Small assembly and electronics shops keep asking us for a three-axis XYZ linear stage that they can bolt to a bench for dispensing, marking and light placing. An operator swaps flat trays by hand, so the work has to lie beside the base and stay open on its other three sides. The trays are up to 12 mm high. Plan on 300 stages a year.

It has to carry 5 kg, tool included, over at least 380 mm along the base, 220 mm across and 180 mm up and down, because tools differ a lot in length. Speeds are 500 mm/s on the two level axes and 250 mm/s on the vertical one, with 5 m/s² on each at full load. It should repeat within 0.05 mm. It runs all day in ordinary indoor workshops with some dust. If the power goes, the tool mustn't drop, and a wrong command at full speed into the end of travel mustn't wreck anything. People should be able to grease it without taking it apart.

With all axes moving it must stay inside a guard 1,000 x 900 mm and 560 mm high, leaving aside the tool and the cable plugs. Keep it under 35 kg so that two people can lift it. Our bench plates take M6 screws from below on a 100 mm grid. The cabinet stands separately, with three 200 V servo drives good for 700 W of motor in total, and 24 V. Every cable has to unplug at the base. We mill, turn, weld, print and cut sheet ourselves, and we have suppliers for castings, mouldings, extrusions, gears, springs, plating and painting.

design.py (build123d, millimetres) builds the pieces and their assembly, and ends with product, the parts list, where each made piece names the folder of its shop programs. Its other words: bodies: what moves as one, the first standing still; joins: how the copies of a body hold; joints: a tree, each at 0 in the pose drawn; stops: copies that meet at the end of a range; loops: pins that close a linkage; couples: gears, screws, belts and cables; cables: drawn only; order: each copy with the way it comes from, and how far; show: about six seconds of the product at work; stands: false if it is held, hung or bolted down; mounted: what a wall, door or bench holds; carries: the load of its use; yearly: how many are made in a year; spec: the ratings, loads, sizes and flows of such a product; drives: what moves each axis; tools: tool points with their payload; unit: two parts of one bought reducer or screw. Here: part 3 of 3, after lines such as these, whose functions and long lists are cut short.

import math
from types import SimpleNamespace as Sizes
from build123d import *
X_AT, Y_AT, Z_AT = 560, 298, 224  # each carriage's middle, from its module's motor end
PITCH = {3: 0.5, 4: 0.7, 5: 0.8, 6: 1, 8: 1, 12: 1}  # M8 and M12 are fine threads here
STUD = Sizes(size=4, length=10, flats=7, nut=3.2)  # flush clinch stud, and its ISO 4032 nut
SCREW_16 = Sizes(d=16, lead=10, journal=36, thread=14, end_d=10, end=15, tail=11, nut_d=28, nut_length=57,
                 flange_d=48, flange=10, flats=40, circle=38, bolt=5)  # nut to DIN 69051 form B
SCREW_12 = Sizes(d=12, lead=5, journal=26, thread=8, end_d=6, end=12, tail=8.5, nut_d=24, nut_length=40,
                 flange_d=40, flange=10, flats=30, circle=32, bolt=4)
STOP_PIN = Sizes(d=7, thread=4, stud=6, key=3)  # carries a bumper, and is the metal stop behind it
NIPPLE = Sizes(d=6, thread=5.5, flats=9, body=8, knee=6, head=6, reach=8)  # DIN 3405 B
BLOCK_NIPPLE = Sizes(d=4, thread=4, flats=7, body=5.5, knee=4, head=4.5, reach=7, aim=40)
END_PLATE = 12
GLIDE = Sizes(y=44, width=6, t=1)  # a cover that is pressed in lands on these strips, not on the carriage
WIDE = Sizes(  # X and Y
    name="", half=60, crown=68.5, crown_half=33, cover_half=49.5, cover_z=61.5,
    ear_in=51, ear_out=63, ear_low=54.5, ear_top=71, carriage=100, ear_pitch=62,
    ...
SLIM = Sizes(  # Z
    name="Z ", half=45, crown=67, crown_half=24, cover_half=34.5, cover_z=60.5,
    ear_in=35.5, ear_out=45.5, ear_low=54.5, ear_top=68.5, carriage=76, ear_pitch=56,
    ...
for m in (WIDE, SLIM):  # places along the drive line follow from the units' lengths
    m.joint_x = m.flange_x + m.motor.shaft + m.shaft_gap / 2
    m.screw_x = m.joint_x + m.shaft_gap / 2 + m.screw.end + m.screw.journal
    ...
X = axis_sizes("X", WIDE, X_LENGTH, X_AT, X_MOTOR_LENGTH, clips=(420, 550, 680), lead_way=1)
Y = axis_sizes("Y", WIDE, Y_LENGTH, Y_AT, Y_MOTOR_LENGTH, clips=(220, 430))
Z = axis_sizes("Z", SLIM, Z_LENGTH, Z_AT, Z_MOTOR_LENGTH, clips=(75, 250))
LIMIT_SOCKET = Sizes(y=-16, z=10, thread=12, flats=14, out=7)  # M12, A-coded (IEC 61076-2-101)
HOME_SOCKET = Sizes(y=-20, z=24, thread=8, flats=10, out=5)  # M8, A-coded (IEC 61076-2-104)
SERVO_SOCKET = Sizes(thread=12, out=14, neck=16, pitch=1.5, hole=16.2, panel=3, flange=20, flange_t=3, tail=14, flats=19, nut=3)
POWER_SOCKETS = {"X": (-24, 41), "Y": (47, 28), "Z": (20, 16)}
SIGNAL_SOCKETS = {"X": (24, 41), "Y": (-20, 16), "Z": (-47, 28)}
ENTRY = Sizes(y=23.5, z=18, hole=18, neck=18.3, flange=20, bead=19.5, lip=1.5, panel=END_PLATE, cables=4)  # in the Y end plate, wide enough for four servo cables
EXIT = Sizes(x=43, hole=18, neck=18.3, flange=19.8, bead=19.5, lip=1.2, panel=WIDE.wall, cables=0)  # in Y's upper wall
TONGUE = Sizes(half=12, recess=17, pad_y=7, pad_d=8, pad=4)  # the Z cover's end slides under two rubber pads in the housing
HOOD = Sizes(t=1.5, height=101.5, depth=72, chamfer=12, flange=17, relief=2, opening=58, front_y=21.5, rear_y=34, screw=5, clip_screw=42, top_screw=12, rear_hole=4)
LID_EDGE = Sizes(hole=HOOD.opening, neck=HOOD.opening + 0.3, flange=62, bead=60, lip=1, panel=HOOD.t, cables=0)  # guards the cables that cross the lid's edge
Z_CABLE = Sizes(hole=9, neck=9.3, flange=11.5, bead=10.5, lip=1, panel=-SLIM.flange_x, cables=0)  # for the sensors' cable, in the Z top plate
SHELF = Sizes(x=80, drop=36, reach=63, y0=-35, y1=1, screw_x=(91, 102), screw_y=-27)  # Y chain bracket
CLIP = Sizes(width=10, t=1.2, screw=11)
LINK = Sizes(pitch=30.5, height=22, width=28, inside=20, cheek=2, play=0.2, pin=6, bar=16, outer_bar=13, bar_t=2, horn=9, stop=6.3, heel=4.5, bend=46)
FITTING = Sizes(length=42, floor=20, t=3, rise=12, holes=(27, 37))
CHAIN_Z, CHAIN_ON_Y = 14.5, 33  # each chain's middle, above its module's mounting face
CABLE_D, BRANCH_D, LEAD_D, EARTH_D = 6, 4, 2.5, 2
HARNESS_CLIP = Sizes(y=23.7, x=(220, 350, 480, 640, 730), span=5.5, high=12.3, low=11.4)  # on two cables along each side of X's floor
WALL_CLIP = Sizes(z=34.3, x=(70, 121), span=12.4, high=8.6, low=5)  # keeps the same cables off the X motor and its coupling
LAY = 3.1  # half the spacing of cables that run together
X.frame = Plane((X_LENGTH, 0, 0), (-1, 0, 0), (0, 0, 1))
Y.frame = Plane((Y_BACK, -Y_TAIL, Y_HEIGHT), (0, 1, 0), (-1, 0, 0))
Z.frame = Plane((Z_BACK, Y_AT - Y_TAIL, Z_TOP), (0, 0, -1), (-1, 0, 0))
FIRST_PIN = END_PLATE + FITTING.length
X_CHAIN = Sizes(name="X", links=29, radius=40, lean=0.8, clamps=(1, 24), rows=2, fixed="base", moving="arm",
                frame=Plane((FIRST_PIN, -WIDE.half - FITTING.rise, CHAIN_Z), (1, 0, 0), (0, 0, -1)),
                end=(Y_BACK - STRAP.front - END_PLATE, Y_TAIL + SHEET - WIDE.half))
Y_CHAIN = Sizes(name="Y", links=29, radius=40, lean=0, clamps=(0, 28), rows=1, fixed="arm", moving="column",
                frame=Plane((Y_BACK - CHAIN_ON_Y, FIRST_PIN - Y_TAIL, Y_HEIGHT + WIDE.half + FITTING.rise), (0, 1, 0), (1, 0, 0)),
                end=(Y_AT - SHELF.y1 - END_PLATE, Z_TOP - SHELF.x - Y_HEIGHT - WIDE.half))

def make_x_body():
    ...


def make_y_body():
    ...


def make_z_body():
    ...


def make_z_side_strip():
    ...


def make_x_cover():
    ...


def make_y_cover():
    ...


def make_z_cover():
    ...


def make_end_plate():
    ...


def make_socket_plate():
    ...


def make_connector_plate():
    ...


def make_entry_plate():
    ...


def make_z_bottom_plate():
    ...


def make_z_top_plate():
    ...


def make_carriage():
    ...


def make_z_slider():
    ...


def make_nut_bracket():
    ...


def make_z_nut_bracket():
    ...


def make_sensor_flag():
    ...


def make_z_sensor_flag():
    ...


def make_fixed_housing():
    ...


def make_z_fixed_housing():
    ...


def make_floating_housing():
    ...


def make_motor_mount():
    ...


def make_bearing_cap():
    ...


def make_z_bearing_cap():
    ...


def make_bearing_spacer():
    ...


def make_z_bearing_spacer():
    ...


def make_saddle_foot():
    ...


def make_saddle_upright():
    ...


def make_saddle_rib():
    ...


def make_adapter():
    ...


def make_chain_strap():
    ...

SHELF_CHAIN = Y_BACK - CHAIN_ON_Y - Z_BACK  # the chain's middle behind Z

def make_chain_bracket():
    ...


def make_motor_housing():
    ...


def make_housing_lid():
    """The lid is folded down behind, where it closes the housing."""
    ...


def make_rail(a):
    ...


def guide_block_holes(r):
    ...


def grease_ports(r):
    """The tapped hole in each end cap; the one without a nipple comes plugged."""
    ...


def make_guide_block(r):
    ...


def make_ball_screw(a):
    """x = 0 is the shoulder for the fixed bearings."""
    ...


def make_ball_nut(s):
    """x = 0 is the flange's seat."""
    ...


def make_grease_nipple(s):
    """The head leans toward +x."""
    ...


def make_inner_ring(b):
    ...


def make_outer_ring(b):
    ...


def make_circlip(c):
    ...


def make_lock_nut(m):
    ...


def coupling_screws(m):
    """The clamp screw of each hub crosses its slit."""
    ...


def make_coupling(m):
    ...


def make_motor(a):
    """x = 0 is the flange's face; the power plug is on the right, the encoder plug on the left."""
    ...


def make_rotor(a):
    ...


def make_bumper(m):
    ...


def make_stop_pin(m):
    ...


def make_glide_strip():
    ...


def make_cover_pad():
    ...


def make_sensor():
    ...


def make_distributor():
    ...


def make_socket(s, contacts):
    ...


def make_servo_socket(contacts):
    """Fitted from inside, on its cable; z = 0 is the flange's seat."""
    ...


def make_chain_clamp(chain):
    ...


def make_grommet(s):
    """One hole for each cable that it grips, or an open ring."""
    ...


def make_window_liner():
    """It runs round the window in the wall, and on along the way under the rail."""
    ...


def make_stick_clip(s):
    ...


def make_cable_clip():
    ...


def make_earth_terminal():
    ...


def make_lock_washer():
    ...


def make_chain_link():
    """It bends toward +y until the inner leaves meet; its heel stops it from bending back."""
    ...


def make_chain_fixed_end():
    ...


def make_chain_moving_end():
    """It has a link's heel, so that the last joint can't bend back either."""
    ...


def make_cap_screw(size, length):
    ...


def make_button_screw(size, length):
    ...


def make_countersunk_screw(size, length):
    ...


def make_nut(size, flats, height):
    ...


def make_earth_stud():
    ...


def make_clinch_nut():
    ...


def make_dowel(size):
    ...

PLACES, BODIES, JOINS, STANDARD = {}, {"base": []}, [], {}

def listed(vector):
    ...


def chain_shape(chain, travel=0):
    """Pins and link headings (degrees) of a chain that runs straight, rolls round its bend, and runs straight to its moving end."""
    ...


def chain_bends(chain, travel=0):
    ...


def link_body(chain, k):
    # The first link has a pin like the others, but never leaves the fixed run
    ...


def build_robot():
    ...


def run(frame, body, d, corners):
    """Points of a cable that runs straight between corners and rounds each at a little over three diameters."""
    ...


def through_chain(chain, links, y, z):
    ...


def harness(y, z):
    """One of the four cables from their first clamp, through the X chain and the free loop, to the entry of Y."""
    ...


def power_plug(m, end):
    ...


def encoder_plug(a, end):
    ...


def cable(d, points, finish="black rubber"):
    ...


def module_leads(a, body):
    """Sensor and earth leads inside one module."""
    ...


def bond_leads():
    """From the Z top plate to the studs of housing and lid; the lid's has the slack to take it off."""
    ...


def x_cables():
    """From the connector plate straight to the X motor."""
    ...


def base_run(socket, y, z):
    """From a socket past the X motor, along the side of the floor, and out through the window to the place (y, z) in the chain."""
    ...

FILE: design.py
def z_cable(entry, level, side):
    """From Y's entry behind its motor, through the Y chain, up the back of Z and in at the lid; side -1 is power, 1 signal."""
    x, z, top = EXIT.x - 1, CHAIN_ON_Y + level, -WIDE.half - FITTING.rise
    points = run(Y.frame, "arm", CABLE_D, [(END_PLATE, *entry), (x, *entry), (x, level / 2 - 20, z), (x, top, z), (FIRST_PIN + 9, top, z)])
    points += through_chain(Y_CHAIN, range(Y_CHAIN.links), 0, -level)
    chain_x, behind, rise = SHELF.x - FITTING.rise, level - SHELF_CHAIN, SHELF.y1 - FITTING.length + 22
    clip = (side * (HOOD.rear_y - CLIP.screw), -HOOD.t - CLIP.t - CABLE_D / 2)
    lid, plug = -HOOD.height - HOOD.t - LID_EDGE.lip - CABLE_D / 2, power_plug(SLIM, -1) if side < 0 else encoder_plug(Z, -1)
    return points + run(Z.frame, "column", CABLE_D, [
        (chain_x, rise - 20, behind), (chain_x, rise, behind), (chain_x - 28 + level / 2, rise, behind + 12 + level / 4), (14 - HOOD.clip_screw, *clip),
        (-10 - HOOD.clip_screw, *clip), (-82, plug[1], -14), (lid, plug[1], -14), (lid, *plug[1:]), plug])


def to_arm(socket, z):
    """A cable from its socket to the entry of Y, and its place there. Power and signals keep to opposite sides of X."""
    y = -math.copysign(LAY, socket[0])
    points, entry = harness(y, z)
    return base_run(socket, y, z) + points, entry


def moving_cables():
    """Power and signal cables of Y and Z, each unbroken from its socket to its motor."""
    (y_power, p), (y_signal, s) = to_arm(POWER_SOCKETS["Y"], -LAY), to_arm(SIGNAL_SOCKETS["Y"], LAY)
    power, signal = power_plug(WIDE, -1), encoder_plug(Y, -1)
    y_power += run(Y.frame, "arm", CABLE_D, [(END_PLATE, *p), (33, *p), (33, power[1], 22), (60, power[1], 22), (84, *power[1:]), power])
    y_signal += run(Y.frame, "arm", CABLE_D, [(END_PLATE, *s), (20, *s), (48, *signal[1:]), signal])
    (z_power, p), (z_signal, s) = to_arm(POWER_SOCKETS["Z"], LAY), to_arm(SIGNAL_SOCKETS["Z"], -LAY)
    return [cable(CABLE_D, points) for points in (y_power, y_signal, z_power + z_cable(p, LAY, -1), z_signal + z_cable(s, -LAY, 1))]


# ---------------------------------------------------------------- motion
AXES = [(X, "base", "arm", -1), (Y, "arm", "column", 1), (Z, "column", "slider", -1)]  # the last: the joint's way along its module
POSES = [(0, 0, 0), (0, 0, 90), (-140, 60, 90), (-140, 60, -70), (-140, 60, 40), (230, 220, 40), (230, 220, -70), (230, 220, 0), (0, 0, 0)]
SPEEDS = (500, 500, 250)  # mm a second at 3,000 rpm


def axis_joints(a, fixed, moving, way):
    at, along = listed(a.frame.from_local_coords((a.at, 0, a.m.axis))), a.frame.x_dir
    return [{"name": a.name, "type": "slide", "on": fixed, "moves": moving, "at": at, "axis": listed(along * way), "range": sorted(way * t for t in a.travel)},
            {"name": f"{a.name} screw", "type": "hinge", "on": fixed, "moves": f"{a.name} screw",
             "at": listed(a.frame.from_local_coords((a.m.screw_x, 0, a.m.axis))), "axis": listed(along)}]


def chain_joints(chain):
    pins = chain_shape(chain)[0]
    return [{"name": f"{chain.name} pin {k + 1}", "type": "hinge", "on": link_body(chain, k - 1), "moves": link_body(chain, k), "limp": True,
             "at": listed(chain.frame.from_local_coords(pins[k])), "axis": listed(chain.frame.z_dir), "range": [round(-1 - bend, 1), round(LINK.bend - bend, 1)]}
            for k, bend in enumerate(chain_bends(chain)) if k]


def pick_and_place():
    steps = []
    for start, goal in zip(POSES, POSES[1:]):
        seconds = max(1.5 * abs(b - a) / speed for a, b, speed in zip(start, goal, SPEEDS))
        count = max(math.ceil(math.dist(start[:2], goal[:2]) / 12), 1)
        for k in range(1, count + 1):
            share = (k / count) ** 2 * (3 - 2 * k / count)
            move = {name: round(a + (b - a) * share, 2) for name, a, b in zip("XYZ", start, goal)}
            steps.append({"move": move, "seconds": round(seconds / count, 4), "steady": count > 1})
    for chain in (X_CHAIN, Y_CHAIN):
        rest, bends = chain_bends(chain), [chain_bends(chain, step["move"][chain.name]) for step in steps]
        rolling = [k for k in range(chain.links) if any(abs(b[k] - rest[k]) > 0.001 for b in bends)]
        for step, b in zip(steps, bends):
            step["move"].update({f"{chain.name} pin {k + 1}": round(b[k] - rest[k], 4) for k in rolling})
    return steps


# ---------------------------------------------------------------- entries of the parts list
def made(names, material, finish):
    return {name: {"folder": name.lower().replace(" ", "_"), "material": material, "finish": finish} for name in names}


def bought(name, material, finish, grams, **more):
    return {"bought": name, "material": material, "finish": finish, "grams": round(grams, 1), **more}


def thread(male, d, start, end, pitch=None):
    return {"male": male, "d": d, "pitch": pitch or PITCH[d], "from": list(start), "to": list(end)}


def axis_units(a, motor, motor_grams, screw_grams, nut_grams, rail_grams):
    m, s = a.m, a.m.screw
    screw = f"ball screw and nut {s.d} x {s.lead}, thread {a.thread:g} long"
    return {
        f"{a.name} motor": bought(motor, "aluminium", "black paint", 0.75 * motor_grams),
        f"{a.name} motor rotor": bought(motor, "steel", "bright steel", 0.25 * motor_grams),
        f"{a.name} ball screw": bought(screw, "bearing steel", "bright steel", screw_grams, threads=[
            thread(True, s.d, (0, 0, 0), (a.thread, 0, 0), s.lead), thread(True, m.fixed.bore, (-s.journal, 0, 0), (s.thread - s.journal, 0, 0))]),
        f"{a.name} ball nut": bought(screw, "bearing steel", "grey steel", nut_grams, threads=[
            thread(False, s.d, (s.flange - s.nut_length, 0, 0), (s.flange, 0, 0), s.lead),
            thread(False, NIPPLE.d, (s.flange, s.circle / 2 - 1, 0), (s.flange - NIPPLE.thread - 2, s.circle / 2 - 1, 0))]),
        f"{a.name} rail": bought(f"profile rail {'15' if m is WIDE else 'miniature 15'}, {a.rail_length:g} long", "bearing steel", "ground steel", rail_grams)}


def size_units(m, guide, fixed, floating, coupling_grams, nut_grams):
    """What the modules of one size share; guide, fixed and floating are (name, grams)."""
    units = {
        "guide block": bought(guide[0], "bearing steel", "ground steel", guide[1], threads=[
            thread(False, m.rail.screw, p, (*p[:2], p[2] - m.rail.thread)) for p in guide_block_holes(m.rail).points] + [
            thread(False, h.d, h.points[0], Vector(h.points[0]) - Vector(h.face) * h.depth) for h in grease_ports(m.rail)]),
        "coupling": bought(f"double-disc coupling with clamp hubs {m.coupling[0]} x {m.coupling[1]}, bores {m.motor.shaft_d} and {m.screw.end_d}", "aluminium", "aluminium", coupling_grams,
                           threads=[thread(False, 3, (x, y, -0.5), (x, y, -0.6 * z)) for x, y, z in coupling_screws(m).points]),
        "lock nut": bought(f"self-locking shaft nut M{m.fixed.bore} x 1", "steel", "blackened steel", nut_grams, threads=[thread(False, m.fixed.bore, (0, 0, 0), (m.lock_nut[1], 0, 0))]),
        "circlip": bought(f"shaft circlip DIN 471 {m.floating.bore} x {m.circlip.t}", "spring steel", "blackened steel", 0.4 * m.circlip.t ** 3, flexible=True),
        "bumper": bought(f"urethane spring {m.bumper_d} x {m.bumper}, hollow, 90 Shore A", "rubber", "black rubber", 3.9 if m is WIDE else 0.7),
        "stop pin": bought(f"guide pin for urethane springs {STOP_PIN.d} x {m.stop}, M4, hardened", "steel", "blackened steel", 0.4 + 0.3 * m.stop,
                           threads=[thread(True, STOP_PIN.thread, (0, 0, 0), (0, 0, -STOP_PIN.stud))])}
    for use, (name, grams) in (("fixed", fixed), ("floating", floating)):
        units[f"{use} bearing outer ring"] = bought(name, "bearing steel", "bright steel", 0.6 * grams)
        units[f"{use} bearing inner ring"] = bought(name, "bearing steel", "bright steel", 0.4 * grams)
    return {m.name + name if m.name else name.capitalize(): unit for name, unit in units.items()}


def copies(name, piece):
    return [place * piece for place in PLACES[name]]


ORDER = build_robot()

if __name__ == "__main__":
    assembly = Compound(children=[
        *copies("X body", make_x_body()),  # X body
        *copies("Y body", make_y_body()),  # Y body
        *copies("Z body", make_z_body()),  # Z body
        *copies("Z side strip", make_z_side_strip()),  # Z side strip
        *copies("X cover", make_x_cover()),  # X cover
        *copies("Y cover", make_y_cover()),  # Y cover
        *copies("Z cover", make_z_cover()),  # Z cover
        *copies("End plate", make_end_plate()),  # End plate
        *copies("Socket plate", make_socket_plate()),  # Socket plate
        *copies("Connector plate", make_connector_plate()),  # Connector plate
        *copies("Entry plate", make_entry_plate()),  # Entry plate
        *copies("Z top plate", make_z_top_plate()),  # Z top plate
        *copies("Z bottom plate", make_z_bottom_plate()),  # Z bottom plate
        *copies("Carriage", make_carriage()),  # Carriage
        *copies("Z slider", make_z_slider()),  # Z slider
        *copies("Nut bracket", make_nut_bracket()),  # Nut bracket
        *copies("Z nut bracket", make_z_nut_bracket()),  # Z nut bracket
        *copies("Fixed housing", make_fixed_housing()),  # Fixed housing
        *copies("Z fixed housing", make_z_fixed_housing()),  # Z fixed housing
        *copies("Floating housing", make_floating_housing()),  # Floating housing
        *copies("Motor mount", make_motor_mount()),  # Motor mount
        *copies("Bearing cap", make_bearing_cap()),  # Bearing cap
        *copies("Z bearing cap", make_z_bearing_cap()),  # Z bearing cap
        *copies("Saddle foot", make_saddle_foot()),  # Saddle foot
        *copies("Saddle upright", make_saddle_upright()),  # Saddle upright
        *copies("Saddle rib", make_saddle_rib()),  # Saddle rib
        *copies("Adapter", make_adapter()),  # Adapter
        *copies("Bearing spacer", make_bearing_spacer()),  # Bearing spacer
        *copies("Z bearing spacer", make_z_bearing_spacer()),  # Z bearing spacer
        *copies("Sensor flag", make_sensor_flag()),  # Sensor flag
        *copies("Z sensor flag", make_z_sensor_flag()),  # Z sensor flag
        *copies("Chain strap", make_chain_strap()),  # Chain strap
        *copies("Motor housing", make_motor_housing()),  # Motor housing
        *copies("Housing lid", make_housing_lid()),  # Housing lid
        *copies("Chain bracket", make_chain_bracket()),  # Chain bracket
        *copies("X motor", make_motor(X)),  # X motor
        *copies("X motor rotor", make_rotor(X)),  # X motor rotor
        *copies("X ball screw", make_ball_screw(X)),  # X ball screw
        *copies("X ball nut", make_ball_nut(SCREW_16)),  # X ball nut
        *copies("X rail", make_rail(X)),  # X rail
        *copies("Y motor", make_motor(Y)),  # Y motor
        *copies("Y motor rotor", make_rotor(Y)),  # Y motor rotor
        *copies("Y ball screw", make_ball_screw(Y)),  # Y ball screw
        *copies("Y ball nut", make_ball_nut(SCREW_16)),  # Y ball nut
        *copies("Y rail", make_rail(Y)),  # Y rail
        *copies("Z motor", make_motor(Z)),  # Z motor
        *copies("Z motor rotor", make_rotor(Z)),  # Z motor rotor
        *copies("Z ball screw", make_ball_screw(Z)),  # Z ball screw
        *copies("Z ball nut", make_ball_nut(SCREW_12)),  # Z ball nut
        *copies("Z rail", make_rail(Z)),  # Z rail
        *copies("Guide block", make_guide_block(WIDE.rail)),  # Guide block
        *copies("Coupling", make_coupling(WIDE)),  # Coupling
        *copies("Lock nut", make_lock_nut(WIDE)),  # Lock nut
        *copies("Circlip", make_circlip(WIDE.circlip)),  # Circlip
        *copies("Bumper", make_bumper(WIDE)),  # Bumper
        *copies("Stop pin", make_stop_pin(WIDE)),  # Stop pin
        *copies("Fixed bearing outer ring", make_outer_ring(WIDE.fixed)),  # Fixed bearing outer ring
        *copies("Fixed bearing inner ring", make_inner_ring(WIDE.fixed)),  # Fixed bearing inner ring
        *copies("Floating bearing outer ring", make_outer_ring(WIDE.floating)),  # Floating bearing outer ring
        *copies("Floating bearing inner ring", make_inner_ring(WIDE.floating)),  # Floating bearing inner ring
        *copies("Z guide block", make_guide_block(SLIM.rail)),  # Z guide block
        *copies("Z coupling", make_coupling(SLIM)),  # Z coupling
        *copies("Z lock nut", make_lock_nut(SLIM)),  # Z lock nut
        *copies("Z circlip", make_circlip(SLIM.circlip)),  # Z circlip
        *copies("Z bumper", make_bumper(SLIM)),  # Z bumper
        *copies("Z stop pin", make_stop_pin(SLIM)),  # Z stop pin
        *copies("Z fixed bearing outer ring", make_outer_ring(SLIM.fixed)),  # Z fixed bearing outer ring
        *copies("Z fixed bearing inner ring", make_inner_ring(SLIM.fixed)),  # Z fixed bearing inner ring
        *copies("Z floating bearing outer ring", make_outer_ring(SLIM.floating)),  # Z floating bearing outer ring
        *copies("Z floating bearing inner ring", make_inner_ring(SLIM.floating)),  # Z floating bearing inner ring
        *copies("Grease nipple", make_grease_nipple(NIPPLE)),  # Grease nipple
        *copies("Block nipple", make_grease_nipple(BLOCK_NIPPLE)),  # Block nipple
        *copies("Glide strip", make_glide_strip()),  # Glide strip
        *copies("Cover pad", make_cover_pad()),  # Cover pad
        *copies("Sensor", make_sensor()),  # Sensor
        *copies("Distributor", make_distributor()),  # Distributor
        *copies("Limit socket", make_socket(LIMIT_SOCKET, 4)),  # Limit socket
        *copies("Home socket", make_socket(HOME_SOCKET, 3)),  # Home socket
        *copies("Power socket", make_servo_socket(6)),  # Power socket
        *copies("Signal socket", make_servo_socket(12)),  # Signal socket
        *copies("Socket nut", make_nut(SERVO_SOCKET.neck, SERVO_SOCKET.flats, SERVO_SOCKET.nut)),  # Socket nut
        *copies("Earth stud", make_earth_stud()),  # Earth stud
        *copies("Earth nut", make_nut(STUD.size, STUD.flats, STUD.nut)),  # Earth nut
        *copies("Earth terminal", make_earth_terminal()),  # Earth terminal
        *copies("Lock washer", make_lock_washer()),  # Lock washer
        *copies("Entry grommet", make_grommet(ENTRY)),  # Entry grommet
        *copies("Exit grommet", make_grommet(EXIT)),  # Exit grommet
        *copies("Lid grommet", make_grommet(LID_EDGE)),  # Lid grommet
        *copies("Z grommet", make_grommet(Z_CABLE)),  # Z grommet
        *copies("Window liner", make_window_liner()),  # Window liner
        *copies("Lead clip", make_stick_clip(WIDE.lead_clip)),  # Lead clip
        *copies("Z lead clip", make_stick_clip(SLIM.lead_clip)),  # Z lead clip
        *copies("Harness clip", make_stick_clip(HARNESS_CLIP)),  # Harness clip
        *copies("Wall clip", make_stick_clip(WALL_CLIP)),  # Wall clip
        *copies("Clinch nut", make_clinch_nut()),  # Clinch nut
        *copies("Cable clip", make_cable_clip()),  # Cable clip
        *copies("Chain link", make_chain_link()),  # Chain link
        *copies("Chain fixed end", make_chain_fixed_end()),  # Chain fixed end
        *copies("Chain moving end", make_chain_moving_end()),  # Chain moving end
        *copies("X chain clamp", make_chain_clamp(X_CHAIN)),  # X chain clamp
        *copies("Y chain clamp", make_chain_clamp(Y_CHAIN)),  # Y chain clamp
        *copies("Countersunk screw M3x8", make_countersunk_screw(3, 8)),  # Countersunk screw M3x8
        *copies("Button screw M3x6", make_button_screw(3, 6)),  # Button screw M3x6
        *copies("Button screw M3x8", make_button_screw(3, 8)),  # Button screw M3x8
        *copies("Button screw M4x8", make_button_screw(4, 8)),  # Button screw M4x8
        *copies("Button screw M4x10", make_button_screw(4, 10)),  # Button screw M4x10
        *copies("Button screw M4x16", make_button_screw(4, 16)),  # Button screw M4x16
        *copies("Button screw M5x25", make_button_screw(5, 25)),  # Button screw M5x25
        *copies("Cap screw M3x6", make_cap_screw(3, 6)),  # Cap screw M3x6
        *copies("Cap screw M3x8", make_cap_screw(3, 8)),  # Cap screw M3x8
        *copies("Cap screw M3x10", make_cap_screw(3, 10)),  # Cap screw M3x10
        *copies("Cap screw M3x30", make_cap_screw(3, 30)),  # Cap screw M3x30
        *copies("Cap screw M4x12", make_cap_screw(4, 12)),  # Cap screw M4x12
        *copies("Cap screw M4x16", make_cap_screw(4, 16)),  # Cap screw M4x16
        *copies("Cap screw M4x20", make_cap_screw(4, 20)),  # Cap screw M4x20
        *copies("Cap screw M4x30", make_cap_screw(4, 30)),  # Cap screw M4x30
        *copies("Cap screw M5x16", make_cap_screw(5, 16)),  # Cap screw M5x16
        *copies("Cap screw M5x20", make_cap_screw(5, 20)),  # Cap screw M5x20
        *copies("Cap screw M6x14", make_cap_screw(6, 14)),  # Cap screw M6x14
        *copies("Cap screw M6x16", make_cap_screw(6, 16)),  # Cap screw M6x16
        *copies("Cap screw M6x20", make_cap_screw(6, 20)),  # Cap screw M6x20
        *copies("Dowel 4x12", make_dowel(4)),  # Dowel 4x12
        *copies("Dowel 5x12", make_dowel(5)),  # Dowel 5x12
    ])

CHAIN = "drag chain 18 x 20, pitch 30.5, R40, with locking end fittings"
product = {
    "name": "Three-axis XYZ linear stage",
    "yearly": 300,
    "pieces": {
        **made(["X body", "Y body", "Z body", "Z side strip", "X cover", "Y cover", "Z cover"], "aluminium 6063-T6", "anodised aluminium"),
        **made(["End plate", "Socket plate", "Connector plate", "Entry plate", "Z top plate", "Z bottom plate", "Carriage", "Z slider", "Motor mount",
                "Saddle foot", "Saddle upright", "Saddle rib", "Adapter"], "aluminium 6061-T6", "anodised aluminium"),
        **made(["Nut bracket", "Z nut bracket", "Fixed housing", "Z fixed housing", "Floating housing", "Bearing cap", "Z bearing cap"], "steel C45", "blackened steel"),
        **made(["Bearing spacer", "Z bearing spacer"], "free-cutting steel 11SMnPb30", "blackened steel"),
        **made(["Sensor flag", "Z sensor flag", "Chain strap"], "structural steel S355", "zinc steel"),
        **made(["Chain bracket"], "mild steel S235", "dark grey paint"),
        **made(["Motor housing", "Housing lid"], "steel DC01", "dark grey paint"),
        **axis_units(X, "AC servo motor 60 flange, 200 V 400 W, 1.27 N m, 17-bit encoder", 1200, 920, 241, 850),
        **axis_units(Y, "AC servo motor 60 flange, 200 V 200 W, 0.64 N m, 17-bit encoder", 850, 650, 241, 589),
        **axis_units(Z, "AC servo motor 40 flange, 200 V 100 W, 0.32 N m, 17-bit encoder, 24 V spring brake", 600, 270, 137, 316),

        # Each fixed pair is ground to match, back to back: clamped face to face by cap and lock nut, it has its preload. Seals keep its grease for life.
        **size_units(WIDE, ("profile rail carriage 15, standard, 11.4 kN", 180),
                     ("sealed angular contact ball bearing 7001-2RS, 12 x 28 x 8, of a matched DB pair", 22), ("ball bearing 6000-2RS, 10 x 26 x 8", 19), 45, 14),
        **size_units(SLIM, ("profile rail carriage miniature 15, standard, 4.61 kN, with oil pads in its end caps", 59),
                     ("sealed angular contact ball bearing 708-2RS, 8 x 22 x 7, of a matched DB pair", 12), ("ball bearing 606-2RS, 6 x 17 x 6", 6), 16, 5),
        **{name: bought(f"funnel-type lubrication nipple M{s.d}, 45 degrees", "zinc steel", "zinc steel", grams, threads=[thread(True, s.d, (0, 0, -s.thread), (0, 0, 0))])
           for name, s, grams in (("Grease nipple", NIPPLE, 6), ("Block nipple", BLOCK_NIPPLE, 2.5))},
        "Glide strip": bought(f"self-adhesive nylon glide strip {GLIDE.width} x {GLIDE.t}, cut to length", "PA6", "black plastic", 0.7),
        "Cover pad": bought(f"self-adhesive rubber pad {TONGUE.pad_d} x {TONGUE.pad}", "rubber", "black rubber", 0.2),
        "Sensor": bought("flat inductive proximity sensor, PNP, 24 V, range 2 mm", "PBT", "black plastic", 4),
        "Distributor": bought("passive sensor distributor, three inputs, keyed plug connectors, 24 V", "PA6", "black plastic", 16),
        **{name: bought(label, "brass, nickel plated", "nickel", grams, threads=[thread(True, s.thread, (0, 0, 0.5 - END_PLATE), (0, 0, 0))]) for name, label, s, grams in (
            ("Limit socket", "circular panel connector M12 A, 4 pins, 30 V, 4 A", LIMIT_SOCKET, 12),
            ("Home socket", "circular panel connector M8 A, 3 pins, 30 V, 3 A", HOME_SOCKET, 5))},
        **{name: bought(label, "brass, nickel plated", "nickel", 20, threads=[
            thread(True, SERVO_SOCKET.neck, (0, 0, 0), (0, 0, SERVO_SOCKET.panel + SERVO_SOCKET.nut + 1), SERVO_SOCKET.pitch)]) for name, label in (
            ("Power socket", "circular panel connector M12 M, 5 pins and earth, screened, rear mount, 630 V, 8 A"),
            ("Signal socket", "circular panel connector M12 A, 12 pins, screened, rear mount, 30 V, 1.5 A"))},
        "Socket nut": bought("connector lock nut M16 x 1.5", "brass, nickel plated", "nickel", 2.8, threads=[
            thread(False, SERVO_SOCKET.neck, (0, 0, 0), (0, 0, SERVO_SOCKET.nut), SERVO_SOCKET.pitch)]),
        "Earth stud": {"bought": f"STUD M{STUD.size}x{STUD.length}"},
        "Earth nut": {"bought": f"ISO4032 M{STUD.size}"},
        "Earth terminal": bought("ring terminal M4, earth", "copper", "tin", 0.8),
        "Lock washer": bought("toothed lock washer M4, DIN 6797 A", "spring steel", "zinc steel", 0.1),
        "Entry grommet": bought("slit strain-relief grommet for four 6 mm cables, 18 mm hole, 12 mm wall", "rubber", "black rubber", 2.9),
        "Exit grommet": bought("slit rubber grommet, 18 mm hole, 4 mm wall", "rubber", "black rubber", 0.7),
        "Lid grommet": bought("rubber grommet strip for 1.5 mm sheet, cut to length", "rubber", "black rubber", 1.2),
        "Z grommet": bought("slit rubber grommet, 9 mm hole, 10 mm wall", "rubber", "black rubber", 0.5),
        "Window liner": bought("self-adhesive rubber chafe tape 30 x 1, cut to length", "rubber", "black rubber", 1.7),
        **{name: bought(f"self-adhesive aluminium cable clip, {size}", "aluminium", "aluminium", 0.4) for name, size in (
            ("Lead clip", "low"), ("Z lead clip", "narrow"), ("Harness clip", "high"), ("Wall clip", "wide"))},
        "Clinch nut": {"bought": "CLINCH M3"},
        "Cable clip": bought("nylon P-clip for a 6 mm cable, M3", "PA6", "black plastic", 0.7),
        "Chain link": bought(CHAIN, "PA6-GF30", "black plastic", 9),
        "Chain fixed end": bought(CHAIN, "PA6-GF30", "black plastic", 9),
        "Chain moving end": bought(CHAIN, "PA6-GF30", "black plastic", 9),
        **{f"{c.name} chain clamp": bought(f"slit strain-relief insert for drag chain 18 x 20, {2 * c.rows} cables of 6 mm", "rubber", "black rubber", 2.3) for c in (X_CHAIN, Y_CHAIN)},
        **STANDARD},
    "bodies": BODIES,
    "joins": JOINS,
    "joints": [joint for axis in AXES for joint in axis_joints(*axis)] + chain_joints(X_CHAIN) + chain_joints(Y_CHAIN),
    # A range runs from bumper to bumper. Between the limit sensors the strokes are 430, 250 and 200.
    "stops": [{"joint": a.name, "at": way * end, "between": [a.carriage, bumper]} for a, _, _, way in AXES for end, bumper in zip(a.travel, a.bumpers)],
    "loops": [{"between": [link_body(c, c.links - 1), c.moving], "at": listed(c.frame.from_local_coords(c.end)), "axis": listed(c.frame.z_dir)} for c in (X_CHAIN, Y_CHAIN)],
    "couples": [{"follows": f"{a.name} screw", "drive": a.name, "ratio": -way * 360 / a.m.screw.lead, "between": [a.screw, a.nut], "unit": True} for a, _, _, way in AXES],
    # Thrust is 2 pi x 0.9 x torque / lead. The servos could give three times their rated torque; the drives are limited to 1, 2 and 1 times it.
    "drives": [{"joint": a.name, "by": a.motor, "rated": thrust, "peak": limit * thrust, "speed": speed, "brake": a is Z}
               for a, thrust, limit, speed in zip((X, Y, Z), (715, 360, 360), (1, 2, 1), SPEEDS)],
    "tools": [{"on": Z.carriage, "at": listed(Z.frame.from_local_coords((Z_AT, 0, SLIM.ear_top))), "payload_kg": 5}],
    # Rails, all from the separate cabinet on 230 V AC, whose stop button and safety relay cut the three drives and the brake:
    #   X drive, 200 V three-phase, 2.8 A: power socket 1, screened cable 4 x 0.75 mm2, X motor.
    #   Y drive, 200 V, 1.5 A (3 peak): power socket 2, screened cable 4 x 0.75 mm2 in the X chain, Y motor.
    #   Z drive, 200 V, 0.9 A, and brake output, 24 V 0.3 A: power socket 3, screened cable 4 x 0.75 + 2 x 0.25 mm2 in both chains, Z motor.
    #   Encoders, 5 V 0.1 A from each drive: signal sockets 1 to 3, screened cables of five twisted pairs of 0.14 mm2, two of them to the encoder.
    #   Sensors, 24 V 0.05 A an axis, to the controller's limit and home inputs: those of X end in the limit and home sockets;
    #   those of Y and Z meet in a distributor and take five more cores of the signal cable, with a 0 V of their own.
    #   All six servo cables are thin-wall ETFE and PUR chain cables, 6 across, rated for moving bends of 6 diameters and fixed ones of 3.
    #   The robot carries no fuse: the cabinet must give each drive a breaker, and an overload trip set to its motor's rated current.
    #   Earth: the 0.75 mm2 core and the screen of each power cable go on from the motor's plug to a ring terminal on its module (under 0.09 ohm
    #   to Z by the core alone). Motor housing and lid each have a lead from the Z top plate to a stud of their own.
    "cables": x_cables() + moving_cables() + bond_leads() + [lead for a, body, _, _ in AXES for lead in module_leads(a, body)],
    "order": ORDER,
    "show": pick_and_place(),
    "carries": [{"on": [Z.carriage], "newtons": 50}],
    "stands": False,  # the overhang tips it unless X is bolted down, by sixteen M6 screws from below
    "mounted": ["X body-1"],
    "spec": {"volts": 200, "watts": 700, "grams": 30000},
}
